Our coating crews paint the upright sides of floating production ships from ropes and staging, which is slow and risky.
We need a tethered magnetic hull crawler robot with a hooded spray head, run from the deck.

1. Quantity: 12 a year, at a works cost of about €60,000 each.
2. Our shop cuts, mills and turns metal. Its deburring tumbler takes parts up to 300 mm. There is no money for casting dies or injection moulds.
3. It works on thick, upright steel plate, wet or dry, crosses 6 mm weld beads, and follows plating that twists 8 degrees along the machine's length.
4. It climbs at 8 m/min or more and can turn on the spot on dry plate. If power fails, it stays where it is and the spray stops.
5. It paints lanes at least 1.5 m wide, with the gun crossing at 0.7 m/s or more. The moving head carries 3 kg of hose and paint beyond its own weight. Nothing reaches wider than 2.5 m.
6. The spray tip can be set from deck anywhere between 360 and 420 mm off the plate. On the climb, nothing rolls over fresh paint.
7. Overspray is caught. Whatever catches it lasts an hour of spraying and is changed without removing the hood.
8. Supplies from deck: 48 V, 1.5 kW, with Ethernet and a two-channel stop loop; paint at 250 bar through G1/4 swivel nuts with 60 degree cones; air at 7 bar in 8 mm tube. These hoses can pull with 1 kN, leaning up to 45 degrees off the plate.
9. Mass is 130 kg at most. It hangs level from a crane, keeps two 20 mm safety slings attached, and can be freed from the plate with hand tools.
10. The paint is solvent-borne: static must drain to earth. Expect salt spray and washing down.

The designer's answer:

**Staying on the plate**

1. *Loads.* The pieces add up to an estimated 116 kg, or 1.14 kN, against my first budget of 102 kg. The worst case adds a 1 kN hose pull at 45 degrees.

2. *Magnets beside the wheels, not in them.* Magnetic wheels hold well, but their pull can't be turned down, so freeing the machine by hand would be hard. I hang one pack under each axle, between plain rubber tyres.

3. *Pull.* Seven neodymium blocks of 30 x 110 x 25 mm form a Halbach row, which sends the field toward the hull. I estimate 4 kN a pack at an 8 mm gap, still to be tested. The upper axle is the one that peels:
   - weight, taken 0.35 m off the hull: 1.14 x 0.35 / 0.61 = 0.65 kN
   - hose pull outward, 0.73 m above the lower axle: 0.71 x 0.73 / 0.61 = 0.85 kN
   - hose pull along the plate, 0.33 m out: 0.71 x 0.33 / 0.61 = 0.38 kN

   Together they take 1.9 kN of the 4. At a 14 mm gap the pack pulls only about 2 kN, so the gap stays at 8 mm, which is 2 mm over a 6 mm bead. With the tyres on such a bead it does open to 14 mm, which leaves almost no reserve.

4. *Letting go.* An M12 screw lifts each pack 33 mm: 33 / 1.75 = 19 turns of a hex key. At 41 mm the pull falls to an estimated 140 N. The thread locks itself, and a thrust bearing carries the screw's head. At the closest gap the pack hangs on four shoulder screws, not on the thread.

5. *Twisted plate.* The upper axle rolls 10 degrees each way on a 40 mm stainless pin in polymer bushes. Rubber stops end the swing.

**Turning without steering**

6. *Skid steering.* Steered wheels would avoid scrubbing the tyres, but they add steering drives, pivots and flexing cables. Four equal drives serve the cost aim better.

7. *Torque.* Each tyre carries 2 kN. At a friction of 0.8 it can push 1,600 N, of which 305/417 acts along the wheel: 1,600 x 0.73 x 0.15 m = 175 N·m. A quarter of the weight adds about 40, so a climbing wheel needs about 215 N·m.

8. *Drive.* A frameless 2.4 N·m motor and a 160 to 1 strain wave reducer give 2.4 x 160 x 0.65 = 250 N·m, and 400 at peak current. The reducer is rated at 294. Two 8 mm dowels in each motor flange take the reaction: 400 / (2 x 0.06) = 3.3 kN each. Four 6 mm pins take the output torque: 400 / (4 x 0.025) = 4 kN each.

9. *Bearing.* Wheel load and side scrub must bypass the gearing. A crossed roller bearing of 70 x 100 x 13 mm takes both: 2,000 N x 57 mm + 1,090 N x 150 mm = 277 N·m, equal to 2 + 2 x 277 / 84 = 8.6 kN, or about 10 with the side and driving forces, against its rating of 27.7 kN.

10. *Holding.* A spring brake of 1 N·m on each motor gives 160 N·m at the wheel. Weight and a hose pull straight down ask about 80.

**Painting a straight lane behind the wheels**

11. *Rail, not a swinging arm.* For a 1.5 m lane, an arm swinging 45 degrees each way needs a radius of 1.06 m, and its path bows by 0.31 m. A 2 m extruded rail keeps the path straight. It hangs below the lower axle, so the head trails on the climb and the tyres stay off wet paint.

12. *Traverse.* A 200 W servo with a 7 to 1 gearbox drives a 15 mm toothed belt at 0.8 m/s, with 210 N rated and 600 N peak. Stopping 8 kg in 20 mm takes 8 x 16 m/s² = 128 N. Switches act 50 mm before the rubber buffers. The belt's return run lies inside the rail, out of the paint.

13. *Spray distance.* A single hinge would tilt the hood through 36 degrees over the lift's travel. A parallelogram with 258 mm arms keeps it square. The head weighs about 22 kg with its payload, and its worst lever ratio is 1.47: 216 x 1.47 = 320 N, against the actuator's 1,500 N. The actuator's screw locks itself.

14. *Hood.* Two like halves of black conductive HDPE, 2.5 mm thick, resist thinners and hold no charge. An injection mould is ruled out, so one former makes all 24 halves a year; the forming asks for 4 degrees of draft. Two fans draw through felt pads. Each pod comes off from outside by four screws.

**Power, paint and earth**

15. *Electronics.* A gasketed box on the spine holds five servo drives, a 24 V converter, contactor, fuses and control board. Either stop channel removes drive torque, closes the brakes, shuts the gun and opens the contactor.

16. *Cables and hoses.* One hybrid cable runs to each wheel drive, with slack at the rolling axle. Paint, air, head lead and earth run in one tied loop to the gun. A bent channel has a slot to tie the deck hoses to, so that their fittings carry no pull; the tie isn't in the model yet.

17. *Earth.* A bond runs from the deck through both paint blocks to gun and hood. Straps join box, axle blocks and rail. On metal, lugs sit on toothed washers, because anodising insulates.

**How it is made at 12 a year**

- Plates, brackets and cheeks: mostly 6061 or 5052 aluminium, or 316 stainless, laser-cut, then drilled or bent where needed.
- Drive housings, shafts, rims and hub caps: turned aluminium.
- Axle blocks, electronics box, carriage and rail ends: milled from solid, as no casting die is allowed.
- Spine: rectangular tube welded to two flanges, which are machined afterwards.
- Tyres: polyurethane rubber cured onto notched rims.
- Hood collar and fan pods: sintered PA12, which needs no tool.
- Small plates are tumbled. Parts over 300 mm, such as box lid and deck plate, have their edges broken on the mill.
- Bought: motors, reducers, brakes, bearings, seals, magnets, actuator, servo gearmotor, gun, valves, cameras, fans and drives.

**Order of assembly**

1. Build the motors, plug in their cables and bolt two to each axle block.
2. Ream flexspline, bearing cap and output shaft as a set; build the outputs and fit them to the motors.
3. Join both axles to the spine; fit magnet bridges and gap screws.
4. Fit box, deck, mast and valves.
5. Fit lift, rail, carriage, gun and hood.
6. Mount wheels, lay cables and hoses, test stop loop and earth.
7. Hang the magnets last and wind them right out.

In service, a straight key reaches both gap screws on the finished machine, the upper one through the deck.

**Check against the brief**

- Cost: not costed; it must be, against the €60,000, before release. Four equal drives, cut plate and the formed hood serve it.
- Shop limits: met; no casting die or injection mould, though the rail needs an extrusion die and the tyres a press mould.
- Grip on wet and dry plate: to be tested, as the pull is an estimate.
- Beads: not shown. 8 - 6 = 2 mm is left under the packs, less tyre squash and tilt, which must be worked out. Holding on with the upper tyres on a bead: **missed**, 2 kN against 1.9, which is too little between the crawler and a fall. The upper pack needs more magnet, until a pull test at 14 mm shows a safety factor fixed beforehand; its tyres then scrub harder, so the turning torque must be worked out again. The model that follows has neither this change nor the others below, and it can't be released without them all. Twist: the axles follow it, 10 degrees against 8. The hood: **missed**. Set to 360 mm it clears flat plate by 27 mm, but 0.6 m below the lower axle the plate turns 8 x 0.6 / 1.6 = 3 degrees further, which is 47 mm at 0.9 m out. The rail needs a roll joint of its own.
- Climb: met, 10 rpm on 300 mm wheels is 9.4 m/min, over the 8 asked.
- Turning on dry plate: to be tested, even with the present magnets and slack hoses. The weight presses each lower tyre on with another 0.65 / 2 = 0.33 kN, so at a friction of 0.8 its wheel needs 175 x 2.33 / 2 + 40 = 244 N·m of the rated 250. With the stronger upper pack, which half a turn brings lowest, this is open. A full 1 kN hose pull down the plate adds 1,000 / 4 x 0.15 = 38 N·m a wheel, which is past the rated torque. That, or stickier plate, needs the peak torque, for short turns only.
- Power failure: brakes hold and the gun shuts; to be tested.
- Lane: met, 1.7 m of travel between the switches for 1.5. Crossing speed: met, 0.8 m/s for 0.7. Payload: 3 kg allowed for; droop at the rail's ends to be tested.
- Width: met with the present filters, about 2.2 m with the hood at both ends of its travel. Larger ones may stand out by (2.5 - 2.2) / 2 = 0.15 m more on each side.
- Spray tip: met on flat plate, about 348 to 435 mm for 360 to 420.
- Fresh paint: met on the climb. It can't drive down a lane that is still wet.
- Overspray: **missed**. The pads have 2 x 0.0106 = 0.021 m² and hold an estimated 85 g, a few minutes of heavy overspray. The fans' speed signals don't reveal a blocked pad. The filters must grow to hold an hour's overspray, which has to be weighed first, and need a pressure switch that tells when they are full; this adds mass to the moving head and may ask for stronger fans. Changing pads with the hood in place: met.
- 48 V, Ethernet and two stop channels: met, by one tether plug. 1.5 kW: to be tested. A full-speed turn takes 4 x 175 x 1.05 / 0.65 = 1.13 kW before motor losses, and more with the stronger upper pack. If that passes 1.5 kW, the control must slow the turn.
- Paint at 250 bar and air at 7 bar: fittings match; pressure test due.
- Hose pull: the deck channel holds, at about 135 MPa against a yield of 193; the magnets' grip is to be tested on flat plate, and is too weak with the upper tyres on a bead.
- Mass: estimated 116 kg, to be weighed. All the changes named here may add 130 - 116 = 14 kg at most.
- Slings: 20 mm passes the 35 mm eyes; the jerk of a fall into slack slings must be worked out. Hoisting, by two M16 eyes and two holes in the lift's root cheeks: **missed**. Hung level, the eyes are pulled square to their shanks, and DIN 580 allows 45 degrees; swivelling load rings must replace them. Level hang to be tested.
- Release by hand: to be tested.
- Static: **missed**. Fan pods, collar and edge strips are plain PA12 and PP, which hold charge, and need conductive grades; the lift's arm and two links, insulated by plastic bushes and lined rod ends, need straps. Box gasket: **missed**. EPDM swells in hydrocarbon thinners, so it needs a rubber that withstands them. Earth, salt spray and washing: to be tested. Electrics in solvent vapour: **missed**. Only the hood fans are bought for it; the others still need a zone assessment. Whatever it finds inside the zone, most likely the film camera, traverse motor and end switches, must be bought for solvent vapour too or moved out, at a cost in money and perhaps mass.

design.py (build123d, millimetres) builds the pieces and their assembly, and ends with product, the parts list, where each made piece names the folder of its shop programs. Its other words: bodies: what moves as one, the first standing still; joins: how the copies of a body hold; joints: a tree, each at 0 in the pose drawn; stops: copies that meet at the end of a range; loops: pins that close a linkage; couples: gears, screws, belts and cables; springs: their two ends; cables: drawn only; order: each copy with the way it comes from, and how far; show: about six seconds of the product at work; stands: false if it is held, hung or bolted down; mounted: what a wall, door or bench holds; yearly: how many are made in a year; spec: the ratings, loads, sizes and flows of such a product; drives: what moves each axis; tools: tool points with their payload; unit: two parts of one bought reducer or screw; tolerances: datums, sizes and fits that matter, by piece. Part 1 of 5:

FILE: design.py
"""Magnetic hull crawler with a hooded spray head. The hull is the plane x = 0; the crawler climbs along z."""

import math
from contextlib import contextmanager

from build123d import *


# ---------------------------------------------------------------- standards
PITCH = {3: 0.5, 4: 0.7, 5: 0.8, 6: 1, 8: 1.25, 10: 1.5, 12: 1.75, 16: 2}  # ISO metric coarse
CLEAR = {3: 3.4, 4: 4.5, 5: 5.5, 6: 6.6, 8: 9, 10: 11, 12: 13.5, 16: 17.5}  # ISO 273 medium
CAP_HEAD = {3: (5.5, 2.5), 4: (7, 3), 5: (8.5, 4), 6: (10, 5), 8: (13, 6), 10: (16, 8), 12: (18, 10)}  # ISO 4762: head, key
BUTTON_HEAD = {4: (7.6, 2.2, 2.5), 5: (9.5, 2.75, 3)}  # ISO 7380: head, height, key
SUNK_HEAD = (17.92, 5)  # ISO 10642 M8: head, key
LOCK_NUT = {4: (7, 3.2, 5), 5: (8, 4.7, 6.2), 6: (10, 5.2, 7), 16: (24, 14.8, 19.6)}  # ISO 10511: flats, hexagon, height
GLAND = {16: (20, 21, 8), 20: (24, 24, 11), 25: (29, 28, 16)}  # EN 62444 by thread: flats, height, cable
GLAND_PITCH, GLAND_THREAD = 1.5, 6
PORT, PORT_PITCH, PORT_CORE, PORT_DEEP, PASSAGE = 13.157, 1.337, 11.8, 12, 6  # ISO 228 G1/4
EDGE = 0.5  # lead-in on turned edges
PLAY, DOWELLED_PLAY = 0.04, 0.1  # off the diameter of a pilot, and of one whose flange is located by dowels
TIGHT, SNUG = 0.05, 0.01  # interference of a turned bush and of a bearing's ring (ISO 286 k5)
CLAMP_GAP, NIP = 0.5, 0.05  # what a clamping flange stops short of its seat; what a shimmed one does, before its screws close it
GRIP, OVERSIZE, FLOAT = 0.02, 0.08, 0.3  # off a dowel's hole (P7) or a keyway (P9); on a polymer bush as sold; end play of a shaft
BUSH_PLAY = 0.05  # what a polymer bush's bore keeps over its size once it is pressed in (E10)
DOWEL, DOWEL_L = 8, 20
DOWEL_SLOT = (DOWEL + 0.6, DOWEL + 0.02)  # for the second of two dowels: its flanks carry the torque, its length takes up their distance's scatter

# ---------------------------------------------------------------- axes
WHEEL_D, WHEEL_W, TRACK, WHEELBASE = 300, 90, 570, 610
AXLE_X, LOWER_Z = -WHEEL_D / 2, 856.1  # the stalk's camera is the lowest point
UPPER_Z = LOWER_Z + WHEELBASE
ROLL = 10  # swing of the upper axle each way
MAGNET_GAP, MAGNET_LIFT = 8, 33  # closest gap to the hull and its adjustment
ARM_L, ARM_TILT, ARM_RISE = 258, 28, 100  # parallelogram: length, angle off the hull's normal, pin spacing
LINK_ROOT = (-175, LOWER_Z - 228)  # x, z; the hood passes under it with the lift drawn right in
ACTUATOR_ROOT = (-310, LOWER_Z - 25)  # at full stroke the hood still stands 15 off the hull
RAIL_L, RAIL_OUT, RAIL_UP = 2000, 117, 9  # the rail's middle, from the link's outer pin along and across the arms
HEAD_Y = -237  # where the spray head stands on the rail

# ---------------------------------------------------------------- wheel
RIM_D, RIM_BORE, RIM_RING, RIM_RING_T, TYRE_EDGE = 266, 258, 222, 8, 4
RIM_PCD, RIM_SCREWS = 238, 16
RIM_RIB, RIM_RIB_W, RIM_NOTCH, RIM_NOTCHES = 272, 8, 12, 32  # a notched rib keys the tyre
DISC_AT, DISC_T, DISC_D = 268, 10, 256  # its inner face, from the crawler's middle
SPOKES, SPOKE_ROOT, SPOKE_TIP, SPOKE_HUB, SPOKE_TURN = 8, 17, 30, 108, 12
HUB_PILOT, HUB_PCD, HUB_D, HUB_T = 50, 84, 100, 12
CAP_FLANGE, CAP_T, CAP_ROOT, CAP_TOP, CAP_H = 100, 4, 66, 44, 48

# ---------------------------------------------------------------- wheel drive; stations run from the crawler's middle
# A skid turn on dry plate asks 215 N m of a wheel; motor and reducer give 2.4 x 160 x 0.65 = 250, and 400 at the drive's peak current.
BLOCK, BLOCK_W, BLOCK_R, BLOCK_POCKET, BLOCK_WAY, BLOCK_WAY_Z = 120, 100, 8, 26, 32, 26
REGISTER, REGISTER_DEEP, SPIGOT_L = 94, 8.5, 7
SEAL_CORD, SEAL_DEEP, SEAL_GROOVE_W, SEAL_GROOVE_AT = 2, 1.5, 2.7, 2
TIE_PCD, TIE_SEAL = 120, (8.7, 14, 1)
MOTOR_AT, MOTOR_L, MOTOR_D, MOTOR_BORE, MOTOR_RIBS = BLOCK_W / 2, 96, 102, 86, 5
MOTOR_FLANGE, MOTOR_FLATS, MOTOR_FLANGE_T = 138, (108, 118), 10
MOTOR_DOWELS, MOTOR_DOWEL_TURN = 2, 57  # in each flange, on the tie screws' circle: 3.3 kN a dowel at 400 N m
WALL_AT, WALL_T, LEAD_HOLE, LEAD_R = 88, 10, 8, 36
SHIELD_AT, SHIELD_T, SHIELD_WEB, SHIELD_BORE, SHIELD_RING = MOTOR_AT + MOTOR_L, 8, 5, 104, 137
HOUSING_AT, HOUSING_FLANGE, HOUSING_FLANGE_T, HOUSING_PCD, HOUSING_SCREWS = SHIELD_AT + SHIELD_T, 162, 8, 152, 12
HOUSING_STEPS, HOUSING_NOSE, CUP_ROOM = ((143, 191), (132, 208)), 124, 103.5  # outside diameter and where it ends
SPLINE_D, SPLINE_W, SPLINE_PCD, SPLINE_SCREWS, SPLINE_AT = 135, 17, 120, 12, 187.4  # strain wave cup set, size 40
FLEX_D, FLEX_BOSS, FLEX_BOSS_T, FLEX_BORE, FLEX_PCD, FLEX_SCREWS, FLEX_AT = 101.6, 64, 8.5, 32, 50, 8, 216
FLEX_PIN, FLEX_PIN_L, FLEX_PINS, FLEX_PIN_DEEP = 6, 30, 4, 18  # ISO 8734, between the screws: 4 kN a pin at 400 N m
FLEX_PIN_PILOT = 5.5  # the pins' holes before the set is reamed
WAVE_HUB, WAVE_L, WAVE_BORE, WAVE_RATIO = 31.4, 24.4, 14, 160
CLAMP_RING_T, BEARING_CAP_T, CAP_PILOT_L, SHAFT_BORE, SHAFT_WEB = 3, 5, 3, 38, 9
SHIM = (70.1, 80, 1)  # a pack, made up in steps of 0.05 to stand 0.03 to 0.08 over the shaft's end once the bearing is pressed home
OUTPUT_BORE, OUTPUT_D, OUTPUT_W, OUTPUT_PITCH = 70, 100, 13, 84.2  # crossed roller bearing 7013
OUTPUT_AT, OUTPUT_SHOULDERS = FLEX_AT + BEARING_CAP_T + SHIM[2], (78, 92)
SEAL_COVER_AT, SEAL_COVER_T, SEAL_COVER_BORE, SEAL_COVER_PCD, SEAL_COVER_SCREWS = OUTPUT_AT + OUTPUT_W + SPIGOT_L, 12, 83, 113, 8
LIP_BORE, LIP_D, LIP_W, LIP_FLOOR, WEAR_T, TAP_RELIEF = 80, 95, 8, 1, 0.25, 74  # DIN 3760
STATOR_D, STATOR_BORE, STATOR_L, STATOR_COIL, STATOR_AT = 85, 63, 23, 5.5, 109
ROTOR_D, ROTOR_BORE, ROTOR_L = 61.8, 51, 27
ROTOR_AT = STATOR_AT - (ROTOR_L - STATOR_L) / 2
FRONT_BEARING, FRONT_BEARING_AT = (17, 35, 10, 22.8), SHIELD_AT - SPIGOT_L  # 6003: bore, outside, width, inner ring
REAR_BEARING = (12, 28, 8, 17.1)  # 6001
BRAKE_D, BRAKE_L, BRAKE_PCD, BRAKE_BORE, BRAKE_HUB, BRAKE_HUB_L, BRAKE_PLATE_T = 56, 29, 48, 8, 14, 10, 2.5
BRAKE_AT = WALL_AT - BRAKE_PLATE_T
ENCODER_GAP, ENCODER_D, BOARD_T, SENSE_MAGNET = 6, 58, 1.6, (6, 2.5)
SENSE_POCKET = SENSE_MAGNET[0] + 0.05
ENCODER_AT = BRAKE_AT - BRAKE_L - ENCODER_GAP - BOARD_T
ROTOR_SHAFT_AT, ROTOR_SHAFT_END = 53, SPLINE_AT - FLOAT
WAVE_KEY, WAVE_KEY_AT = (5, 16, 3), 175  # DIN 6885: width, length, depth in the shaft
BRAKE_KEY, BRAKE_KEY_AT = (2, 8, 1.2), 80
AXLE_BOLTS = [(x, y) for x in (-28, 28) for y in (-15, 15)]
AXLE_DOWELS = [(0, -12), (0, 12)]
AXLE_GLAND_Y, AXLE_GLAND_DEEP, AXLE_EARTH = 33, 22, (-34, 28)

# ---------------------------------------------------------------- magnet pack; heights from its hull face
# A Halbach row: from block to block the north face turns a quarter turn, so that the field leaves toward the hull.
# On thick plate a pack pulls 4 kN at the closest gap, 2 kN at 14 mm, and 140 N when it is wound right out.
MAGNET, MAGNETS = (30, 110, 25), 7
CASE_W, CASE_T, CASE_R, CASE_HOLE, MAGNET_END_T, MAGNET_ROD_Y = 111, 2, 2, 6, 6, 22
PACK_L = MAGNETS * MAGNET[0] + 2 * MAGNET_END_T
BACK_AT, BACK_T, BACK_L = CASE_T + MAGNET[2], 10, 272
CASE_SCREWS = (-80, 0, 80)
GUIDES, GUIDE_D, GUIDE_L = [(x, y) for x in (-122, 122) for y in (-40, 40)], 12, 45
GUIDE_PLAY, GUIDE_SEAT, GUIDE_BUSH_L, GUIDE_FLANGE = 0.4, 15, 9, (20, 1)  # the play takes up the scatter of four tapped holes
BRIDGE_AT, BRIDGE_W, BRIDGE_T, TONGUE_W, TONGUE_L, TONGUE_T = BACK_AT + GUIDE_L, BLOCK - 2, 15, 136, 145, 10  # at the closest gap the whole pull hangs on the bridge, by the guides' heads
BRIDGE_SCREWS = [(x, y) for x in (-35, 35) for y in (-32, 32)]
BLOCK_FRONT = -AXLE_X - MAGNET_GAP - BRIDGE_AT - BRIDGE_T  # the bridge's seat on the axle block, from the axle
SPRING_D, SPRING_WIRE, SPRING_FREE, SPRING_Y, SPRING_HOLE, SPRING_DEEP, SPRING_SEAT = 12, 1.2, 98, 29, 13, 35, 2
SPRING_AT = BACK_AT + BACK_T - SPRING_SEAT
SPRING_L = BRIDGE_AT + BRIDGE_T + SPRING_DEEP - SPRING_AT
GAP_NUT_FLANGE, GAP_NUT_T, GAP_NUT_D, GAP_NUT_H, GAP_NUT_PCD, GAP_NUT_PILOT = 42, 7, 20, 38, 31, 18
GAP_NUT_ROOM = BACK_T + GAP_NUT_H + MAGNET_LIFT - GUIDE_L - BRIDGE_T  # its floor in the axle block ends the lift
GAP_SCREW, GAP_SCREW_L, KEY_HOLE = 12, 140, 13  # threaded to the head: the nut climbs 45.5 up it
THRUST_D, THRUST_T, THRUST_RACE, THRUST_DEEP = 26, 9, 6.3, 8.5  # 51101, sunk in grease
KEEPER_UP, KEEPER_T, KEEPER_SCREW_Y = 13, 3, 24

# ---------------------------------------------------------------- spine and roll pivot
SPINE_X, SPINE_Y, SPINE_WALL, SPINE_R, SPINE_L = 80, 160, 6, 3, 420
SPINE_FLANGE_T, SPINE_LEDGE = 20, 6
SPINE_DRAIN, SPINE_DRAIN_Y = (60, 34), 52
SPINE_AT = LOWER_Z + BLOCK / 2 + SPINE_FLANGE_T
SPINE_TOP = SPINE_AT + SPINE_L + SPINE_FLANGE_T
SLEEVE_FLANGE, SLEEVE_T, SLEEVE_D, SLEEVE_L = 118, 12, 56, 90
SLEEVE_SCREWS = [(x, y) for x in (-22, 22) for y in (-46, 46)]
PIVOT_BUSH = (40, 44, 30, 52, 2)  # bore, outside, length, flange, its thickness
PIVOT_HEAD, PIVOT_HEAD_T, PIVOT_L, PIVOT_PLATE_T = 84, 16, 106.3, 10
STOP_D, STOP_H, STOP_Y, STOP_Z = 20, 10, 52, UPPER_Z - 130

# ---------------------------------------------------------------- tether
TETHER_T, TETHER_X, EYE_X, EYE_Y = 15, -100, -75, 75  # from the upper axle
SOCKET_D, SOCKET_H, SOCKET_FLANGE, SOCKET_T, SOCKET_PCD, SOCKET_BORE = 44, 45, 70, 8, 57, 23.5
RECEPTACLE_THREAD, RECEPTACLE_H, COUPLING, COUPLING_L, TETHER_PLUG_H, TETHER_D = 12, 26, 33, 16, 95, 16

# ---------------------------------------------------------------- electronics box, seen from outboard: x across, y along the travel
BOX_X, BOX_Y, BOX_H, BOX_WALL, BOX_R, BOX_Z = 240, 330, 98, 6, 12, LOWER_Z + 300
BOX_BOSS, BOX_INSIDE_R, LID_T, GASKET_T, GASKET_SQUEEZED, GASKET_STOP = 7, 11, 5, 2, 1.5, 8
LID_X, LID_Y, LID_PITCH = BOX_X / 2 - BOX_BOSS, BOX_Y / 2 - BOX_BOSS, 78
LID_SCREWS = [(s * LID_X, y) for s in (-1, 1) for y in (-LID_PITCH, 0, LID_PITCH)] + [(s * (LID_X - 2), t * (LID_Y - 2)) for s in (-1, 1) for t in (-1, 1)]
DECK_SCREWS = [(x, y) for x in (-30, 30) for y in (-LID_Y, LID_Y)]
BOX_SCREWS = [(x, y) for x in (-62, 62) for y in (-115, -20, 120)]
STRAP_T = 10
BOX_EARTH, BOX_EARTH_DEEP = [(LID_PITCH, 72), (0, 72), (-LID_PITCH, 72), (-LID_PITCH, 54)], 10.2  # along the near wall and above the floor; blind, in the lid's bosses
FLOOR_RING, FLOOR_RECESS, BONDED_SEAL = (7, 1.5), (10.5, 1.15), (6.7, 11, 1)  # round each screw that passes the floor
UMBILICAL_GLAND = (0, 60)  # across, above the floor
DRIVE_GLANDS = [(x, 36) for x in (82, 44, -82, -44)]
TOOL_GLANDS = [(x, 66) for x in (90, 60, 30, 0, -30, -60, -90)]
TRAY_X, TRAY_Y, TRAY_T = 204, 280, 5
SERVO, SERVOS = (28, 76, 40), [(x, 55) for x in (82, 41, 0, -41, -82)]
CONVERTER, CONVERTER_AT = (30, 100, 40), (-84, -70)
NETWORK, NETWORK_AT = (28, 56, 40), (84, -36)
CONTACTOR, CONTACTOR_AT = (30, 36, 42), (84, -106)
FUSES, FUSES_AT = (20, 84, 30), (0, -6)
CHOPPER, CHOPPER_AT = (30, 80, 14), (0, 122)
LUG, LUG_T = 5, 2  # from a unit's end to its screw
BOARD_X, BOARD_Y, BOARD_AT, BOARD_UP = 108, 100, (0, -70), 10
BOARD_SCREWS = [(x, y) for x in (-49, 49) for y in (-45, 45)]

# ---------------------------------------------------------------- deck, valves, mast and bottle, in the box's coordinates
DECK_UP, DECK_T, DECK_W, DECK_SIDE, DECK_R, DECK_END, DECK_TONGUE, DECK_TOP = 20, 5, 96, 24, 7.5, 410, 62, 445
INLET, INLET_Y, INLET_X, INLET_PAINT, INLET_AIR = (50, 130, 64), 345, 13.5, 48, 20
INLET_SCREWS = [(x, y) for x in (-17, 17) for y in (-35, 35)]
MANIFOLD, MANIFOLD_Y, MANIFOLD_PORT, MANIFOLD_STUD = (44, 48, 120), -95, 48, 85
SPOT_FACE = (14, 0.5)  # bare metal under each earth lug
MANIFOLD_SCREWS = [(x, y) for x in (-14, 14) for y in (-16, 16)]
REGULATOR_D, REGULATOR_L, REGULATOR_PORT = 70, 78, 26
MAST_Y, POST_X, POST_Y, POST_D, POST_L, MAST_HEAD_T = -68, 200, 46, 16, 406, 8
MAST_BAR, CAMERA_X, CAMERA_D, CAMERA_L, DOME_H, CAMERA_SCREW = 22, 320, 124, 172, 46, 35
HOSE_CLIP_X, HOSE_CLIP_D, HOSE_CLIP_OUT = -150, 30, 24
VALVE, VALVE_AT, VALVE_SCREW = (40, 46, 56), (-130, -62), 14
BOTTLE_D, BOTTLE_L, BOTTLE_X, BOTTLE_OUT, BOTTLE_TOP = 94, 230, 168, 100, BOX_Z + 65
BAND_Y, BAND_W, BAND_T, BAND_SPACER = (0, -50), 12, 1.5, 30

# ---------------------------------------------------------------- tool lift
LIFT_W, CHEEK_T, CHEEK_R = 160, 10, 15
BASE_X, BASE_T, BASE_SCREWS = 110, 20, (-42, 0, 42)
HOIST_AT, HOIST_HOLE, HOIST_R = (-278, LOWER_Z + 4), 14, 17  # shackles here and in the two eyes hoist the crawler level
ARM_T, ARM_END, ARM_RAIL, ARM_W, ARM_LUG, FORK_W, FORK_L = 20, 13, 32, LIFT_W - 2.4, 36, 44, 78
LIFT_PIN, LIFT_PIN_GROUND, LIFT_BUSH = 12, 11.94, (12, 14, 15, 20, 1)  # the pins are ground small for their chrome
ROD_END_H, ROD_END_BALL, ROD_END_W, ROD_END_D, LINK_D, LINK_GAP, LINK_SPACER = 48, 19, 14, 28, 18, 30, 6
ACTUATOR_SHUT, ACTUATOR_STROKE, ACTUATOR_EYE, ACTUATOR_ROD = 205, 100, 26, 22
HANDLE_X, HANDLE_Z, HANDLE_H, HANDLE_D, HANDLE_BEND, HANDLE_BAR_T = -360, LOWER_Z - 48, 68, 12, 24, 6
HANDLE_SPAN, HANDLE_SCREW = 200, 11
MODULE, MODULE_AT, MODULE_HOLES = (126, 60, 30), (-84, 42), (16, 50)  # from the link's outer pin
SADDLE_U, SADDLE_T, SADDLE_SCREW, SADDLE_BOLTS = 60, 20, 19, (-66, -24, 24, 66)

# ---------------------------------------------------------------- traverse: u along the arms, v across them, w along the rail
RAIL_U, RAIL_V, RAIL_WALL = 44, 50, 3
SLOT, SLOT_LIP, SLOT_ROOM, SLOT_DEEP = 8.2, 3, 16, 10.5  # slot 8 of the 40 series
TRACK_V, TRACK_W, TRACK_DEEP = 8, 10, 6
RAIL_PORTS = [(u, v) for u in (-15.5, 15.5) for v in (-19, 19)]
RAIL_EARTH = (14, 330)  # u, w: a bare thread beside the slot
PULLEY_TEETH, BELT_PITCH, PULLEY_D, PULLEY_V, PULLEY_OUT = 24, 5, 37, 13.5, 32  # HTD 5M
BELT_W, BELT_T, PULLEY_FLANGE, PULLEY_W = 15, 1.8, 42, 20
END_U, END_V, END_L, END_FLOOR = (-46, 38), (-29, 45), 64, 6
END_POCKET_U, END_POCKET_V, END_POCKET_R = 44, (-24, 38), 6.5
COVER_T, COVER_U = 3, 104
COVER_SCREWS = [(u, v) for u in (-39, 30) for v in (-22, 30)]
STEADY_U, STEADY_T, STEADY_H, STEADY_SCREWS = 92, 10, 18, (-20, 38)
BUFFER_AT, BUFFER_D, BUFFER_H = (-34, 22), 15, 15
SWITCH_U, SWITCH_GAP, SWITCH_EARLY = -35, 2, 50  # the carriage passes under each switch this far before it meets its buffer
SWITCH_W = RAIL_L / 2 - BUFFER_H - SWITCH_EARLY
BRACKET_T, BRACKET_SCREW = 3, 13
RAIL_CLIPS, RAIL_CLIP = (-800, -560, -320, 460, 640, 800), (28, 10, 12)
GEAR_FLANGE, GEAR_FLANGE_T, GEAR_PILOT, GEAR_PCD, GEAR_D, GEAR_L, GEAR_SHAFT, GEAR_SHAFT_L = 60, 8, 50, 70, 56, 226, 14, 46
IDLER_PIN, IDLER_TAKE_UP, IDLER_SCREW_U = 12, 8, 27
CARRIAGE_L, CARRIAGE_U, CARRIAGE_WALL, CARRIAGE_V, CARRIAGE_FLOOR = 164, 80, 10, (-8, 32), 6
SLIDER_L, SLIDER_V, SLIDER_AT, SLIDER_SCREW, SLIDER_PLAY = 164, 24, 58, 10, 0.2
WIPER_AT, WIPER_T = 76, 4
CLAMP_U, CLAMP_L, CLAMP_T, BELT_SQUEEZE = 38, 70, 6, 0.2
TOOTH_W, TOOTH_DEEP = 3.4, 2.2  # room for an HTD 5M tooth
CLAMP_SCREWS = [(u, w) for u in (-13, 13) for w in (-24, 24)]
STROKE = RAIL_L - CARRIAGE_L - 2 * BUFFER_H

# ---------------------------------------------------------------- spray head, seen from outboard about the gun's axis
GUN_PLATE_T, GUN_PLATE_R, GUN_BEND_V, GUN_TAB, GUN_DROP = 8, 12, 42, 80, 126
GUN_DISC, GUN_NOSE, GUN_BODY, GUN_L, GUN_SCREW, GUN_PORTS = 172, 24, 44, 82, 17, (22, 62)
GUN_TAB_SCREWS = [(v, w) for v in (2, 20) for w in (-25, 25)]
VENT_D, VENT_R, COLLAR_PCD, COLLAR_L, COLLAR_BORE = 22, 47, 142, 24, 122
STALK_W, STALK_L, STALK_ROD, STALK_ROD_L, STALK_ROD_END = 40, 262, 12, 100, -268
STALK_CLAMPS, STALK_CLAMP, STALK_SCREW = (-188, -246), (42, 15, 26), 14
FILM_CAMERA_D, FILM_CAMERA_L = 38, 54
SPLITTER, SPLITTER_Y = (50, 24, 20), -130
HOOD_L, HOOD_T, HOOD_DRAFT, HOOD_ROOT, HOOD_FLANGE, HOOD_GAP = 362, 2.5, 4, 6, 17, 1
HOOD_NECK, HOOD_MOUTH = (78, 76, 62), (258, 156, 88)  # inside: half height, half width, corner
SEAM_BOLTS, SEAM_EDGE, NECK_SCREW_Y, NECK_INSERT = (30, 190, 345), 5.5, 11, (4, 5, 8)
STRIP_W, STRIP_T, STRIP_OUT, STRIP_SCREWS, STRIP_IN = 32, 2, 3, (-110, 0, 110), 14
STRIP_R, STRIP_WRAP, STRIP_END_SCREW, STRIP_LEAD, CORNER_NUT = 86, 44, 39, 15, 3  # each end wraps a corner of the hood: radius, angle, angle to its screw, lead angle, depth of the nut's seat
POD_AT, POD_BASE, POD_TOP, POD_H, POD_WALL = 228, (204, 240, 50), (134, 134, 10), 46, 2.5
POD_SCREWS = [(x, y) for x in (194, 272) for y in (-107, 107)]  # from the neck, and off the hood's middle
POD_BLEND, POD_LEAD, POD_LEAD_BOSS = 10, (-94, 42, 27), (13, 17, 22)  # where the fan's lead enters; its boss: bore, outside, length
GROMMET = (5, 8, 12, 1.5, 1.8)  # bore, hole, flanges, panel, thickness of a flange
POD_BOSS_H, WINDOW_D, FILTER_D, RIVET_NUT = 10, 116, 128, (6, 10, 9, 1)  # rivet nut: body, length, head, its height
FAN, FAN_T, FAN_HOLES, FAN_BORE, FAN_HUB, FAN_BLADES, FAN_FLARE = 120, 25, 105, 115.6, 42, 7, 7

# ---------------------------------------------------------------- bought fittings
EYE_COLLAR, EYE_RING, EYE_HOLE, EYE_H, EYE_SHANK, EYE_WASHER = 35, 63, 35, 62, 40, (17, 30, 3)  # DIN 580 M16, long shank
GUIDE_HEAD, GUIDE_THREAD_L = (18, 8), 16  # ISO 7379
MAGNET_ROD_L, WIDE_WASHER, END_WASHER = PACK_L + 20, (6.4, 18, 1.6), (4.3, 20, 2)
EARTH_LUG, HOOD_LUG, TOOTHED_WASHER, SWITCH_NUT = (5.3, 10, 1), (4.3, 8, 1), (5.3, 10, 0.6), (13, 4)
PAINT_FITTING, AIR_FITTING = (19, 16, 29), (17, 14, 20)  # flats, sleeve, height
PAINT_SEAL, NIPPLE_H, NIPPLE_HEX, SWIVEL_L = (13.74, 20.57, 2.03), 16, 6, 9  # G1/4 with a 60 degree cone, BS 5200
NIPPLE_TOP = PAINT_SEAL[2] + NIPPLE_H
HOSE_AT = NIPPLE_TOP + PAINT_FITTING[2]
BUNDLE_D, LASHING_D = 26, 3
SLOT_NUT, STUD_L, SWITCH_L, TERMINAL_H = (13.5, 22, 6.4), 10, 26, 8
MOTOR_OFF, MOTOR_CAN, MOTOR_CAN_AT, ACTUATOR_TUBE, PISTON_AT = 38, (38, 58), 45, (34, 188), 52
PLUG_OFF, PLUG_D, PLUG_AT, PULLEY_HUB = 42, 30, (116, 210), (27, 8)
GUN_NOSE_L, FILM_BOSS, CLIP_T, BOTTLE_NECK = 40, 23, 1.5, 58

# ---------------------------------------------------------------- worked out from the above
COS, SIN = math.cos(math.radians(ARM_TILT)), math.sin(math.radians(ARM_TILT))
ARM_ROOT = (LINK_ROOT[0], LINK_ROOT[1] + ARM_RISE)
LINK_TIP = (LINK_ROOT[0] - ARM_L * COS, LINK_ROOT[1] - ARM_L * SIN)
ARM_TIP = (LINK_TIP[0], LINK_TIP[1] + ARM_RISE)
ACTUATOR_L = math.dist(ACTUATOR_ROOT, ARM_TIP)
HOOD_SIDE = math.atan((HOOD_MOUTH[1] - HOOD_NECK[1]) / HOOD_L)
HOOD_TOP = math.atan((HOOD_MOUTH[0] - HOOD_NECK[0]) / HOOD_L)
UP, DOWN = (Align.CENTER, Align.CENTER, Align.MIN), (Align.CENTER, Align.CENTER, Align.MAX)
CUT = Mode.SUBTRACT
FLIP, TURN = Rot(180, 0, 0), Rot(0, 180, 0)


# ================================================================ features
def section(points, edge=EDGE):
    """Half the section of a turned piece, from (diameter, z) points, with its square outside corners chamfered."""
    corners = [Vector(d / 2, z) for d, z in points]
    turns = [(b - a, b, c - b) for a, b, c in zip(corners[-1:] + corners, corners, corners[1:] + corners[:1])]
    sense = sum(p.cross(b).Z for p, b, _ in turns) < 0
    outline = []
    for p, b, q in turns:
        square = abs(p.dot(q)) < 1e-6 and (p.cross(q).Z > 0) == sense
        outline += [b - p.normalized() * edge, b + q.normalized() * edge] if edge and square and b.X > 0 and min(p.length, q.length) > 3 * edge else [b]
    return Plane.XZ * Face(Wire.make_polygon(outline))


def outline(points, radius=0):
    """A flat outline through (x, y) or (x, y, corner radius) points."""
    with BuildSketch() as flat:
        Polygon(*[p[:2] for p in points], align=None)
        for p in points:
            if r := (p[2] if len(p) > 2 else radius):
                fillet(flat.vertices().sort_by_distance((*p[:2], 0))[0], r)
    return flat.sketch


def facing(point, way):
    """A place whose z axis points along way."""
    return Plane(origin=point, z_dir=way).location


def ring(pcd, count, z=0, start=0):
    """Places on a bolt circle."""
    return [Rot(0, 0, start + 360 * k / count) * Pos(pcd / 2, 0, z) for k in range(count)]


def level(points, z):
    """Places at (x, y) points on one height."""
    return [Pos(x, y, z) for x, y in points]


def drilled(places, d, depth):
    with Locations(*places):
        Cylinder(d / 2, depth, align=DOWN, mode=CUT)


def tapped(places, d, depth):
    """Blind threads, drilled three pitches deeper."""
    drilled(places, d, depth)
    drilled(places, round(d - PITCH[d], 1) if d != 8 else 6.8, depth + 3 * PITCH[d])


def dowelled(pair, depth):
    """A hole for the first of two dowels, and for the second a slot that points at it."""
    first, second = pair
    drilled([first], DOWEL, depth)
    with BuildSketch(Plane(second.position, x_dir=first.position - second.position, z_dir=Plane(second).z_dir)) as slot:
        SlotOverall(*DOWEL_SLOT)
    extrude(slot.sketch, -depth, mode=CUT)


def ported(places):
    drilled(places, PORT, PORT_DEEP)
    drilled(places, PORT_CORE, PORT_DEEP + 4)


def keyway(key, shaft, z):
    """A closed keyway on the +y side of a shaft along z."""
    with BuildSketch(Plane((0, shaft / 2 - key[2], z), x_dir=(0, 0, 1), z_dir=(0, 1, 0))) as slot:
        SlotOverall(key[1], key[0] - GRIP)
    return slot.sketch


def hexagon(flats, z=0):
    with BuildSketch(Plane.XY.offset(z)) as six:
        RegularPolygon(flats / 2, 6, major_radius=False)
    return six.sketch


def spigot(d, face, way, play=PLAY):
    """Section points along a pilot with an O-ring groove, rising in z. It stands up (1) or down (-1) from a face."""
    near, far, floor = face + way * SEAL_GROOVE_AT, face + way * (SEAL_GROOVE_AT + SEAL_GROOVE_W), d - 2 * SEAL_DEEP
    return [(d - play, face), (d - play, near), (floor, near), (floor, far), (d - play, far), (d - play, face + way * SPIGOT_L)][::way]


def mouth(d, face, way):
    """Section points of the lead-in that an O-ring passes into a bore, from a face that looks up (1) or down (-1)."""
    return [(d + 1.2, face), (d, face - way * 1.6)]


def spot_faced(places, depth=12):
    """A bare seat and a thread for an earth lug."""
    drilled(places, *SPOT_FACE)
    tapped(places, 5, depth)


# ================================================================ wheel
def make_tyre():
    rim = make_rim()
    with BuildPart() as tyre:
        Cylinder(WHEEL_D / 2, WHEEL_W)
        fillet(tyre.edges().filter_by(GeomType.CIRCLE), TYRE_EDGE)
        Hole(RIM_D / 2)
        add(rim, mode=CUT)
    return tyre.part


RIM_RING_AT = DISC_AT + DISC_T - TRACK / 2
RIM_NOTCH_AT = ring(RIM_D + RIM_NOTCH + 0.6, RIM_NOTCHES, RIM_RIB_W / 2)


def make_rim():
    half, rib, low, high = WHEEL_W / 2, RIM_RIB_W / 2, RIM_RING_AT, RIM_RING_AT + RIM_RING_T
    with BuildPart() as rim:
        revolve(section([(RIM_BORE, EDGE - half), (RIM_BORE + 2 * EDGE, -half), (RIM_D, -half), (RIM_D, -rib), (RIM_RIB, -rib), (RIM_RIB, rib), (RIM_D, rib), (RIM_D, half),
                         (RIM_BORE + 2 * EDGE, half), (RIM_BORE, half - EDGE), (RIM_BORE, high), (RIM_RING + 2 * EDGE, high), (RIM_RING, high - EDGE),
                         (RIM_RING, low + EDGE), (RIM_RING + 2 * EDGE, low), (RIM_BORE, low)], 0), Axis.Z)
        drilled(ring(RIM_PCD, RIM_SCREWS, high), CLEAR[5], RIM_RING_T)
        drilled(RIM_NOTCH_AT, RIM_NOTCH, RIM_RIB_W)
    return rim.part


def make_spoke_disc():
    with BuildSketch() as windows:
        Circle(RIM_RING / 2)
        Circle(SPOKE_HUB / 2, mode=CUT)
        with PolarLocations(0, SPOKES):
            Polygon((SPOKE_HUB / 2 - 4, -SPOKE_ROOT / 2), (RIM_RING / 2 + 2, -SPOKE_TIP / 2), (RIM_RING / 2 + 2, SPOKE_TIP / 2), (SPOKE_HUB / 2 - 4, SPOKE_ROOT / 2), align=None, mode=CUT)
        fillet(windows.vertices(), 5)
    with BuildPart() as disc:
        Cylinder(DISC_D / 2, DISC_T, align=UP)
        extrude(windows.sketch, DISC_T, dir=(0, 0, 1), mode=CUT)
        Hole(HUB_PILOT / 2)
        drilled(ring(HUB_PCD, SPOKES, DISC_T, 180 / SPOKES), CLEAR[8], DISC_T)
        drilled(ring(RIM_PCD, RIM_SCREWS, DISC_T), 5, DISC_T)
    return disc.part


def make_hub_cap():
    with BuildPart() as cap:
        revolve(section([(HUB_PILOT, 0), (CAP_FLANGE, 0), (CAP_FLANGE, CAP_T), (CAP_ROOT, CAP_T), (CAP_ROOT, 20), (CAP_TOP + 4, 30), (CAP_TOP, CAP_H - 2), (CAP_TOP - 4, CAP_H), (0, CAP_H),
                         (0, CAP_H - 6), (32, CAP_H - 6), (32, 28), (HUB_PILOT, 18)]), Axis.Z)
        drilled(ring(HUB_PCD, SPOKES, CAP_T, 180 / SPOKES), CLEAR[8], CAP_T)
    return cap.part


# ================================================================ wheel drive
TRACK_END, SHAFT_END = SEAL_COVER_AT + LIP_FLOOR + LIP_W - OUTPUT_AT, NIP - SHIM[2]


def flex_pins(z):
    """Places of the pins that carry the torque from the flexspline into the output shaft. Flexspline, cap and shaft are reamed screwed together, and stay a set."""
    return ring(FLEX_PCD, FLEX_PINS, z, 180 / FLEX_SCREWS)


def motor_dowels(z):
    """Places of the dowels that carry the drive's reaction across a flange of the motor housing."""
    return ring(TIE_PCD, MOTOR_DOWELS, z, MOTOR_DOWEL_TURN)


def make_output_shaft():
    seat, shoulder, face = OUTPUT_BORE + SNUG, OUTPUT_SHOULDERS[0], DISC_AT - OUTPUT_AT
    pilot, recess = face + DISC_T + CAP_T, CAP_PILOT_L + FLOAT - SHIM[2]  # the pilot centres both the disc and the cap
    with BuildPart() as shaft:
        revolve(section([(0, recess), (FLEX_BORE, recess), (FLEX_BORE, SHAFT_END), (seat, SHAFT_END), (seat, OUTPUT_W), (shoulder, OUTPUT_W), (shoulder, OUTPUT_W + 4), (LIP_BORE, OUTPUT_W + 6),
                         (LIP_BORE, TRACK_END), (TAP_RELIEF, TRACK_END), (TAP_RELIEF, face - HUB_T), (HUB_D, face - HUB_T), (HUB_D, face), (HUB_PILOT - PLAY, face), (HUB_PILOT - PLAY, pilot),
                         (SHAFT_BORE, pilot), (SHAFT_BORE, SHAFT_WEB), (0, SHAFT_WEB)]), Axis.Z)
        drilled(ring(HUB_PCD, SPOKES, face, 180 / SPOKES), 8, HUB_T)
        tapped([FLIP * at for at in ring(FLEX_PCD, FLEX_SCREWS, -SHAFT_END)], 6, 21)
        drilled([at * FLIP for at in flex_pins(SHAFT_END)], FLEX_PIN - GRIP, FLEX_PIN_DEEP)
    return shaft.part


def make_bearing_cap():
    pilot, d = FLEX_BORE - PLAY, OUTPUT_SHOULDERS[0]
    with BuildPart() as cap:  # closes solid between flexspline and shaft, and clamps the bearing's inner ring through the shim
        revolve(section([(0, -CAP_PILOT_L), (pilot, -CAP_PILOT_L), (pilot, 0), (FLEX_BOSS, 0), (d, 2), (d, BEARING_CAP_T), (pilot, BEARING_CAP_T),
                         (pilot, BEARING_CAP_T + CAP_PILOT_L), (0, BEARING_CAP_T + CAP_PILOT_L)], 0.3), Axis.Z)
        drilled(ring(FLEX_PCD, FLEX_SCREWS, BEARING_CAP_T), CLEAR[6], BEARING_CAP_T)
        drilled(flex_pins(BEARING_CAP_T), FLEX_PIN, BEARING_CAP_T)
    return cap.part


HOUSING_L = SEAL_COVER_AT - CLAMP_GAP - HOUSING_AT


def make_bearing_housing():
    seat, bearing, cup = SPLINE_AT - HOUSING_AT, OUTPUT_AT - HOUSING_AT, FLEX_AT + 1 - HOUSING_AT
    (skirt, a), (waist, b) = [(d, z - HOUSING_AT) for d, z in HOUSING_STEPS]
    with BuildPart() as housing:
        revolve(section([(HOUSING_FLANGE, 0), (HOUSING_FLANGE, HOUSING_FLANGE_T), (skirt, HOUSING_FLANGE_T), (skirt, a), (waist, a), (waist, b), (HOUSING_NOSE, b), (HOUSING_NOSE, HOUSING_L),
                         *mouth(OUTPUT_D, HOUSING_L, 1), (OUTPUT_D, bearing), (OUTPUT_SHOULDERS[1], bearing), (OUTPUT_SHOULDERS[1], cup), (CUP_ROOM, cup), (CUP_ROOM, seat),
                         (SPLINE_D, seat), (SPLINE_D, seat - SPLINE_W / 2), (SHIELD_RING, seat - SPLINE_W / 2 - 2), *mouth(SHIELD_RING, 0, -1)[::-1]]), Axis.Z)
        drilled(ring(HOUSING_PCD, HOUSING_SCREWS, HOUSING_FLANGE_T), CLEAR[5], HOUSING_FLANGE_T)
        tapped([FLIP * at for at in ring(SPLINE_PCD, SPLINE_SCREWS, -seat)], 6, 15)
        tapped(ring(SEAL_COVER_PCD, SEAL_COVER_SCREWS, HOUSING_L), 5, 15)
    return housing.part


def make_seal_cover():
    lip, floor = OUTPUT_SHOULDERS[1], LIP_FLOOR
    with BuildPart() as cover:  # its flange stays clear of the housing, so at 4 N m the screws put all their 32 kN on the bearing's split ring
        revolve(section([(lip, -SPIGOT_L), *spigot(OUTPUT_D, 0, -1), (HOUSING_NOSE, 0), (HOUSING_NOSE, SEAL_COVER_T), (LIP_D, SEAL_COVER_T), (LIP_D, floor),
                         (SEAL_COVER_BORE, floor), (SEAL_COVER_BORE, 1 - SPIGOT_L), (lip, 1 - SPIGOT_L)]), Axis.Z)
        drilled(ring(SEAL_COVER_PCD, SEAL_COVER_SCREWS, SEAL_COVER_T), CLEAR[5], SEAL_COVER_T)
    return cover.part


RIB_GAPS = [(50 + 7 * k, 54 + 7 * k) for k in range(MOTOR_RIBS)]
MOTOR_WAIST = (MOTOR_FLANGE_T, MOTOR_L - MOTOR_FLANGE_T)
BRAKE_THREADS = [at * FLIP for at in ring(BRAKE_PCD, 3, WALL_AT - MOTOR_AT, 90)]
LEAD_HOLES = [at * FLIP for at in ring(2 * LEAD_R, 2, WALL_AT - MOTOR_AT)]


def make_motor_housing():
    back, front, stator = WALL_AT - MOTOR_AT, WALL_AT + WALL_T - MOTOR_AT, STATOR_AT - MOTOR_AT
    lip, seat, register = front - REAR_BEARING[2] - FLOAT, REAR_BEARING[1], MOTOR_L - SPIGOT_L - 1
    foot, head = MOTOR_WAIST
    ribs = [p for a, b in RIB_GAPS for p in ((MOTOR_D, a), (MOTOR_D - 10, a), (MOTOR_D - 10, b), (MOTOR_D, b))]
    with BuildPart() as housing:
        revolve(section([(MOTOR_BORE, -SPIGOT_L), *spigot(REGISTER, 0, -1, DOWELLED_PLAY), (MOTOR_FLANGE, 0), (MOTOR_FLANGE, foot), (MOTOR_D, foot), *ribs,
                         (MOTOR_D, head), (MOTOR_FLANGE, head), (MOTOR_FLANGE, MOTOR_L), *mouth(MOTOR_BORE, MOTOR_L, 1),
                         (MOTOR_BORE, register), (STATOR_D + 0.06, register - 1), (STATOR_D + 0.06, stator), (STATOR_D - 3, stator), (STATOR_D - 3, front),
                         (seat, front), (seat, lip), (seat - 4, lip), (seat - 4, back), (MOTOR_BORE, back)]), Axis.Z)
        Box(*MOTOR_FLATS, 3 * MOTOR_L, mode=Mode.INTERSECT)
        for face in (foot, MOTOR_L):
            drilled(ring(TIE_PCD, 4, face, 45), CLEAR[8], MOTOR_FLANGE_T)
            dowelled(motor_dowels(face), MOTOR_FLANGE_T)
        drilled(BRAKE_THREADS, 3, WALL_T)
        drilled(LEAD_HOLES, LEAD_HOLE, WALL_T)
    return housing.part


TIE_AT = HOUSING_AT + SPIGOT_L


def make_motor_shield():
    seat, lip = FRONT_BEARING[1], FRONT_BEARING[2] - SPIGOT_L
    with BuildPart() as shield:
        revolve(section([(seat, -SPIGOT_L), *spigot(MOTOR_BORE, 0, -1, DOWELLED_PLAY), (HOUSING_FLANGE, 0), (HOUSING_FLANGE, SHIELD_T), *spigot(SHIELD_RING, SHIELD_T, 1),
                         (SHIELD_BORE, SHIELD_T + SPIGOT_L), (SHIELD_BORE, SHIELD_WEB), (seat - 4, SHIELD_WEB), (seat - 4, lip), (seat, lip)]), Axis.Z)
        drilled(ring(TIE_PCD, 4, SHIELD_T + SPIGOT_L, 45), CLEAR[8], SHIELD_T + SPIGOT_L)
        drilled(ring(HOUSING_PCD, HOUSING_SCREWS, SHIELD_T), 5, SHIELD_T)
        drilled([at * FLIP for at in motor_dowels(0)], DOWEL - GRIP, DOWEL_L / 2 + 1)
    return shield.part


def make_brake_plate():
    with BuildPart() as plate:  # the steel face that the brake's disc bears on: ground flat, and fitted bare and free of oil
        Cylinder(BRAKE_D / 2 + 2, BRAKE_PLATE_T, align=UP)
        Hole(BRAKE_HUB / 2 + 1)
        drilled(ring(BRAKE_PCD, 3, BRAKE_PLATE_T, 90), CLEAR[3], BRAKE_PLATE_T)
    return plate.part


def make_rotor_shaft():
    rear, hub = WALL_AT + WALL_T, SPLINE_AT - WAVE_L
    steps = [(BRAKE_BORE - 0.02, ROTOR_SHAFT_AT, rear - REAR_BEARING[2] - 1), (REAR_BEARING[0] + SNUG, rear - REAR_BEARING[2] - 1, rear), (16, rear, ROTOR_AT - 2), (ROTOR_BORE + 4, ROTOR_AT - 2, ROTOR_AT),
             (ROTOR_BORE - PLAY, ROTOR_AT, ROTOR_AT + ROTOR_L), (21, ROTOR_AT + ROTOR_L, FRONT_BEARING_AT), (FRONT_BEARING[0] + SNUG, FRONT_BEARING_AT, hub), (WAVE_BORE - 0.02, hub, ROTOR_SHAFT_END)]
    length = ROTOR_SHAFT_END - ROTOR_SHAFT_AT
    with BuildPart() as shaft:  # aluminium, which leaves the sense magnet its whole field: 50 mT at the encoder
        revolve(section([(0, 0), *[(d, z - ROTOR_SHAFT_AT) for d, a, b in steps for z in (a, b)], (0, length)], 0.3), Axis.Z)
        with Locations(FLIP):
            CounterSinkHole(SENSE_POCKET / 2, SENSE_POCKET / 2 + EDGE, SENSE_MAGNET[1], 90)
        tapped([Pos(0, 0, length)], 4, 12)
        extrude(keyway(WAVE_KEY, WAVE_BORE, WAVE_KEY_AT - ROTOR_SHAFT_AT), WAVE_KEY[0], mode=CUT)
        extrude(keyway(BRAKE_KEY, BRAKE_BORE, BRAKE_KEY_AT - ROTOR_SHAFT_AT), BRAKE_KEY[0], mode=CUT)
    return shaft.part


def make_clamp_ring():
    with BuildPart() as clamp:
        Cylinder(FLEX_BOSS / 2, CLAMP_RING_T, align=UP)
        Hole(FLEX_BORE / 2)
        drilled(ring(FLEX_PCD, FLEX_SCREWS, CLAMP_RING_T), CLEAR[6], CLAMP_RING_T)
    return clamp.part


def make_encoder_board():
    with BuildPart() as board:
        Cylinder(ENCODER_D / 2, BOARD_T, align=UP)
        drilled(ring(BRAKE_PCD, 3, BOARD_T, 90), 3.2, BOARD_T)
    return board.part


AXLE_GLANDS = [facing((-BLOCK / 2, y, 0), (-1, 0, 0)) for y in (-AXLE_GLAND_Y, AXLE_GLAND_Y)]
AXLE_WAYS = [facing((0, BLOCK_W / 2 - BLOCK_POCKET, z), (0, 1, 0)) for z in (-BLOCK_WAY_Z, BLOCK_WAY_Z)]
AXLE_BACK, AXLE_FRONT = facing((-BLOCK / 2, 0, 0), (-1, 0, 0)), facing((BLOCK_FRONT, 0, 0), (1, 0, 0))
SPRING_HOLES = [facing((BLOCK_FRONT, 0, z), (1, 0, 0)) for z in (-SPRING_Y, SPRING_Y)]
BRIDGE_THREADS = [facing((BLOCK_FRONT, y, z), (1, 0, 0)) for y, z in BRIDGE_SCREWS]
AXLE_STUD = facing((-BLOCK / 2, *AXLE_EARTH), (-1, 0, 0))


def make_axle_block():
    half, ends = BLOCK / 2, [Rot(90, 0, 0), Rot(-90, 0, 0)]
    with BuildPart() as block:
        Box(BLOCK, BLOCK_W, BLOCK)
        chamfer(block.edges().filter_by(Axis.Y), BLOCK_R)
        split(bisect_by=Plane.YZ.offset(BLOCK_FRONT), keep=Keep.BOTTOM)
        drilled([end * Pos(0, 0, BLOCK_W / 2) for end in ends], MOTOR_BORE, BLOCK_POCKET)
        drilled([end * Pos(0, 0, BLOCK_W / 2) for end in ends], REGISTER, REGISTER_DEEP)
        with Locations(*[end * Pos(0, 0, BLOCK_W / 2) for end in ends]):
            Cone(REGISTER / 2, REGISTER / 2 + 1, 1, align=DOWN, mode=CUT)  # lead-in for the O-ring
        tapped([end * at for end in ends for at in ring(TIE_PCD, 4, BLOCK_W / 2, 45)], 8, 20)
        drilled([end * at for end in ends for at in motor_dowels(BLOCK_W / 2)], DOWEL - GRIP, DOWEL_L / 2 + 1)
        drilled(level(AXLE_BOLTS, half), CLEAR[10], BLOCK)
        drilled([side * at for side in (Pos(), FLIP) for at in level(AXLE_DOWELS, half)], DOWEL - GRIP, DOWEL_L / 2 + 1)
        drilled(AXLE_WAYS, BLOCK_WAY, BLOCK_W - 2 * BLOCK_POCKET)
        drilled([AXLE_BACK], GAP_SCREW + 0.2, BLOCK)
        drilled([AXLE_BACK], THRUST_D + 1, THRUST_DEEP)
        drilled([AXLE_FRONT], GAP_NUT_D + 1, GAP_NUT_ROOM)
        drilled(SPRING_HOLES, SPRING_HOLE, SPRING_DEEP)
        drilled(AXLE_GLANDS, 20, GLAND_THREAD + 3)
        drilled(AXLE_GLANDS, 20 - GLAND_PITCH, AXLE_GLAND_DEEP)
        tapped([facing((-half, 0, z), (-1, 0, 0)) for z in (-KEEPER_SCREW_Y, KEEPER_SCREW_Y)], 5, 11)
        tapped(BRIDGE_THREADS, 8, 17)
        spot_faced([AXLE_STUD])
    return block.part


# ================================================================ magnet pack
CASE_SCREW_AT = [facing((x, s * (CASE_W / 2 + CASE_T), BACK_AT + BACK_T / 2), (0, s, 0)) for s in (-1, 1) for x in CASE_SCREWS]
SPRINGS = [(0, -SPRING_Y), (0, SPRING_Y)]


def make_magnet_case():
    half, high = CASE_W / 2, BACK_AT + BACK_T + 1
    with BuildPart() as case:
        extrude(Plane.YZ * outline([(-half - CASE_T, high), (-half - CASE_T, 0, CASE_R + CASE_T), (half + CASE_T, 0, CASE_R + CASE_T), (half + CASE_T, high),
                                    (half, high), (half, CASE_T, CASE_R), (-half, CASE_T, CASE_R), (-half, high)]), PACK_L / 2, both=True)
        drilled(CASE_SCREW_AT, CASE_HOLE, CASE_T)
    return case.part

def make_magnet_back():
    with BuildPart() as back:
        with BuildSketch():
            RectangleRounded(BACK_L, CASE_W, 8)
        extrude(amount=BACK_T)
        Hole(GAP_NUT_PILOT / 2)
        drilled(level(GUIDES, BACK_T), GUIDE_SEAT, BACK_T)
        drilled(level(SPRINGS, BACK_T), SPRING_HOLE, SPRING_SEAT)
        drilled(ring(GAP_NUT_PCD, 4, BACK_T, 45), 5, BACK_T)
        tapped([Pos(0, 0, -BACK_AT) * at * Pos(0, 0, -CASE_T) for at in CASE_SCREW_AT], 5, 12)
    return back.part


def make_magnet_end():
    with BuildPart() as end:
        with BuildSketch():
            RectangleRounded(MAGNET[1] - 1, MAGNET[2] - 1, 3)
        extrude(amount=MAGNET_END_T)
        drilled(level([(-MAGNET_ROD_Y, 0), (MAGNET_ROD_Y, 0)], MAGNET_END_T), CLEAR[6], MAGNET_END_T)
    return end.part


def bridge_outline(tongue=0):
    with BuildSketch() as plate:
        RectangleRounded(BACK_L, BRIDGE_W, 8)
        if tongue:  # meets the rubber stops on the spine
            with Locations((0, -tongue / 2)):
                RectangleRounded(TONGUE_W, tongue, 8)
            with Locations((0, -95)):
                RectangleRounded(56, 56, 8, mode=CUT)
        with Locations((-82, 0), (82, 0)):
            RectangleRounded(64, 56, 8, mode=CUT)
        Circle(GAP_NUT_FLANGE / 2 + 2, mode=CUT)
        SlotCenterToCenter(2 * SPRING_Y, SPRING_HOLE + 1, rotation=90, mode=CUT)
    return plate.sketch


def make_magnet_bridge(tongue=0):
    with BuildPart() as bridge:
        extrude(bridge_outline(tongue), BRIDGE_T, dir=(0, 0, 1))
        if tongue:  # thinner, to swing clear of the pivot's flange
            with Locations((0, -BRIDGE_W / 2, TONGUE_T)):
                Box(TONGUE_W, tongue, BRIDGE_T, align=(Align.CENTER, Align.MAX, Align.MIN), mode=CUT)
        drilled(level(GUIDES, BRIDGE_T), 10, BRIDGE_T)
        with Locations(*[at * FLIP for at in level(BRIDGE_SCREWS, 0)]):
            CounterSinkHole(CLEAR[8] / 2, SUNK_HEAD[0] / 2, BRIDGE_T, 90)
    return bridge.part


def make_stop_bridge():
    return make_magnet_bridge(TONGUE_L)


def make_gap_nut():
    with BuildPart() as nut:
        revolve(section([(GAP_SCREW, -4), (GAP_NUT_PILOT - 0.1, -4), (GAP_NUT_PILOT - 0.1, 0), (GAP_NUT_FLANGE, 0), (GAP_NUT_FLANGE, GAP_NUT_T), (GAP_NUT_D, GAP_NUT_T), (GAP_NUT_D, GAP_NUT_H), (GAP_SCREW, GAP_NUT_H)]), Axis.Z)
        drilled(ring(GAP_NUT_PCD, 4, GAP_NUT_T, 45), CLEAR[5], GAP_NUT_T)
    return nut.part


def make_guide_bush():
    bore, d, (flange, t) = GUIDE_D + GUIDE_PLAY, GUIDE_SEAT + TIGHT, GUIDE_FLANGE
    with BuildPart() as bush:
        revolve(section([(bore, t - GUIDE_BUSH_L), (d, t - GUIDE_BUSH_L), (d, 0), (flange, 0), (flange, t), (bore, t)], 0.3), Axis.Z)
    return bush.part


def make_gap_keeper():
    with BuildPart() as keeper:
        with BuildSketch():
            SlotCenterToCenter(2 * KEEPER_SCREW_Y - 12, 30, rotation=90)
        extrude(amount=KEEPER_T)
        Hole(KEY_HOLE / 2)  # lets the key through, and holds the head
        drilled(level([(0, -KEEPER_SCREW_Y), (0, KEEPER_SCREW_Y)], KEEPER_T), CLEAR[5], KEEPER_T)
    return keeper.part


def make_guide_spring():
    with BuildPart() as spring:
        Cylinder(SPRING_D / 2, SPRING_L, align=UP)
        Hole(SPRING_D / 2 - SPRING_WIRE)
    return spring.part


# ================================================================ spine, roll pivot and tether
SPINE_THREADS = [facing((-SPINE_X / 2, x, BOX_Z + y - SPINE_AT), (-1, 0, 0)) for x, y in BOX_SCREWS] + [facing((SPINE_X / 2, y, STOP_Z - SPINE_AT), (1, 0, 0)) for y in (-STOP_Y, STOP_Y)]
SPINE_VENT, SPINE_VENTS = 8.5, [facing((x, s * SPINE_Y / 2, SPINE_L - 52), (0, s, 0)) for s in (-1, 1) for x in (-10, 12)]
SPINE_HOLE, SPINE_HOLES = 5.5, [facing((-12, s * SPINE_Y / 2, z), (0, s, 0)) for s in (-1, 1) for z in (250, 270)]


def make_spine_tube():
    with BuildPart() as tube:
        with BuildSketch():
            RectangleRounded(SPINE_X, SPINE_Y, SPINE_R)
            Rectangle(SPINE_X - 2 * SPINE_WALL, SPINE_Y - 2 * SPINE_WALL, mode=CUT)
        extrude(amount=SPINE_L)
        drilled(SPINE_THREADS, 6, SPINE_WALL)
        drilled(SPINE_VENTS, SPINE_VENT, SPINE_WALL)
        drilled(SPINE_HOLES, SPINE_HOLE, SPINE_WALL)
    return tube.part


def spine_flange():
    with BuildSketch() as flange:
        RectangleRounded(SPINE_X + 2 * SPINE_LEDGE, SPINE_Y + 2 * SPINE_LEDGE, 8)
    return flange.sketch


def make_spine_foot():
    with BuildPart() as foot:
        extrude(spine_flange(), SPINE_FLANGE_T)
        drilled(level(AXLE_BOLTS, SPINE_FLANGE_T), 10, SPINE_FLANGE_T)
        dowelled(level(AXLE_DOWELS, SPINE_FLANGE_T), SPINE_FLANGE_T)
        with BuildSketch():
            with Locations((0, -SPINE_DRAIN_Y), (0, SPINE_DRAIN_Y)):
                RectangleRounded(*SPINE_DRAIN, 8)
        extrude(amount=SPINE_FLANGE_T, mode=CUT)
    return foot.part


def make_spine_head():
    with BuildPart() as head:
        extrude(spine_flange(), SPINE_FLANGE_T)
        Hole(SLEEVE_D / 2)
        drilled(level(SLEEVE_SCREWS, SPINE_FLANGE_T), 8, SPINE_FLANGE_T)
    return head.part


def make_pivot_sleeve():
    with BuildPart() as sleeve:
        revolve(section([(PIVOT_BUSH[1], -SLEEVE_L), (SLEEVE_D - PLAY, -SLEEVE_L), (SLEEVE_D - PLAY, 0), (SLEEVE_FLANGE, 0), (SLEEVE_FLANGE, SLEEVE_T), (PIVOT_BUSH[1], SLEEVE_T)]), Axis.Z)
        drilled(level(SLEEVE_SCREWS, SLEEVE_T), CLEAR[8], SLEEVE_T)
    return sleeve.part


def make_pivot_pin():
    d = PIVOT_BUSH[0] - 0.06
    with BuildPart() as pin:
        revolve(section([(0, -PIVOT_L), (d, -PIVOT_L), (d, 0), (PIVOT_HEAD, 0), (PIVOT_HEAD, PIVOT_HEAD_T), (0, PIVOT_HEAD_T)]), Axis.Z)
        drilled(level(AXLE_BOLTS, PIVOT_HEAD_T), 10, PIVOT_HEAD_T)
        dowelled(level(AXLE_DOWELS, PIVOT_HEAD_T), DOWEL_L / 2 + 1)
        tapped([Pos(0, 0, -PIVOT_L) * FLIP], 10, 22)
    return pin.part


def make_pivot_plate():
    with BuildPart() as plate:
        Cylinder(PIVOT_BUSH[3] / 2, PIVOT_PLATE_T, align=UP)
        Hole(CLEAR[10] / 2)
    return plate.part


def make_tether_plate():
    with BuildPart() as plate:
        extrude(outline([(48, -36), (48, 36), (-10, 44), (-56, 104), (-104, 104), (-140, 34), (-140, -34), (-104, -104), (-56, -104), (-10, -44)], 14), TETHER_T, dir=(0, 0, 1))
        drilled(level(AXLE_BOLTS, TETHER_T), CLEAR[10], TETHER_T)
        dowelled(level(AXLE_DOWELS, TETHER_T), TETHER_T)
        drilled(level([(EYE_X, -EYE_Y), (EYE_X, EYE_Y)], TETHER_T), CLEAR[16], TETHER_T)
        drilled(level([(TETHER_X, 0)], TETHER_T), 30, TETHER_T)
        drilled([Pos(TETHER_X, 0) * at for at in ring(SOCKET_PCD, 4, TETHER_T, 45)], 6, TETHER_T)
    return plate.part
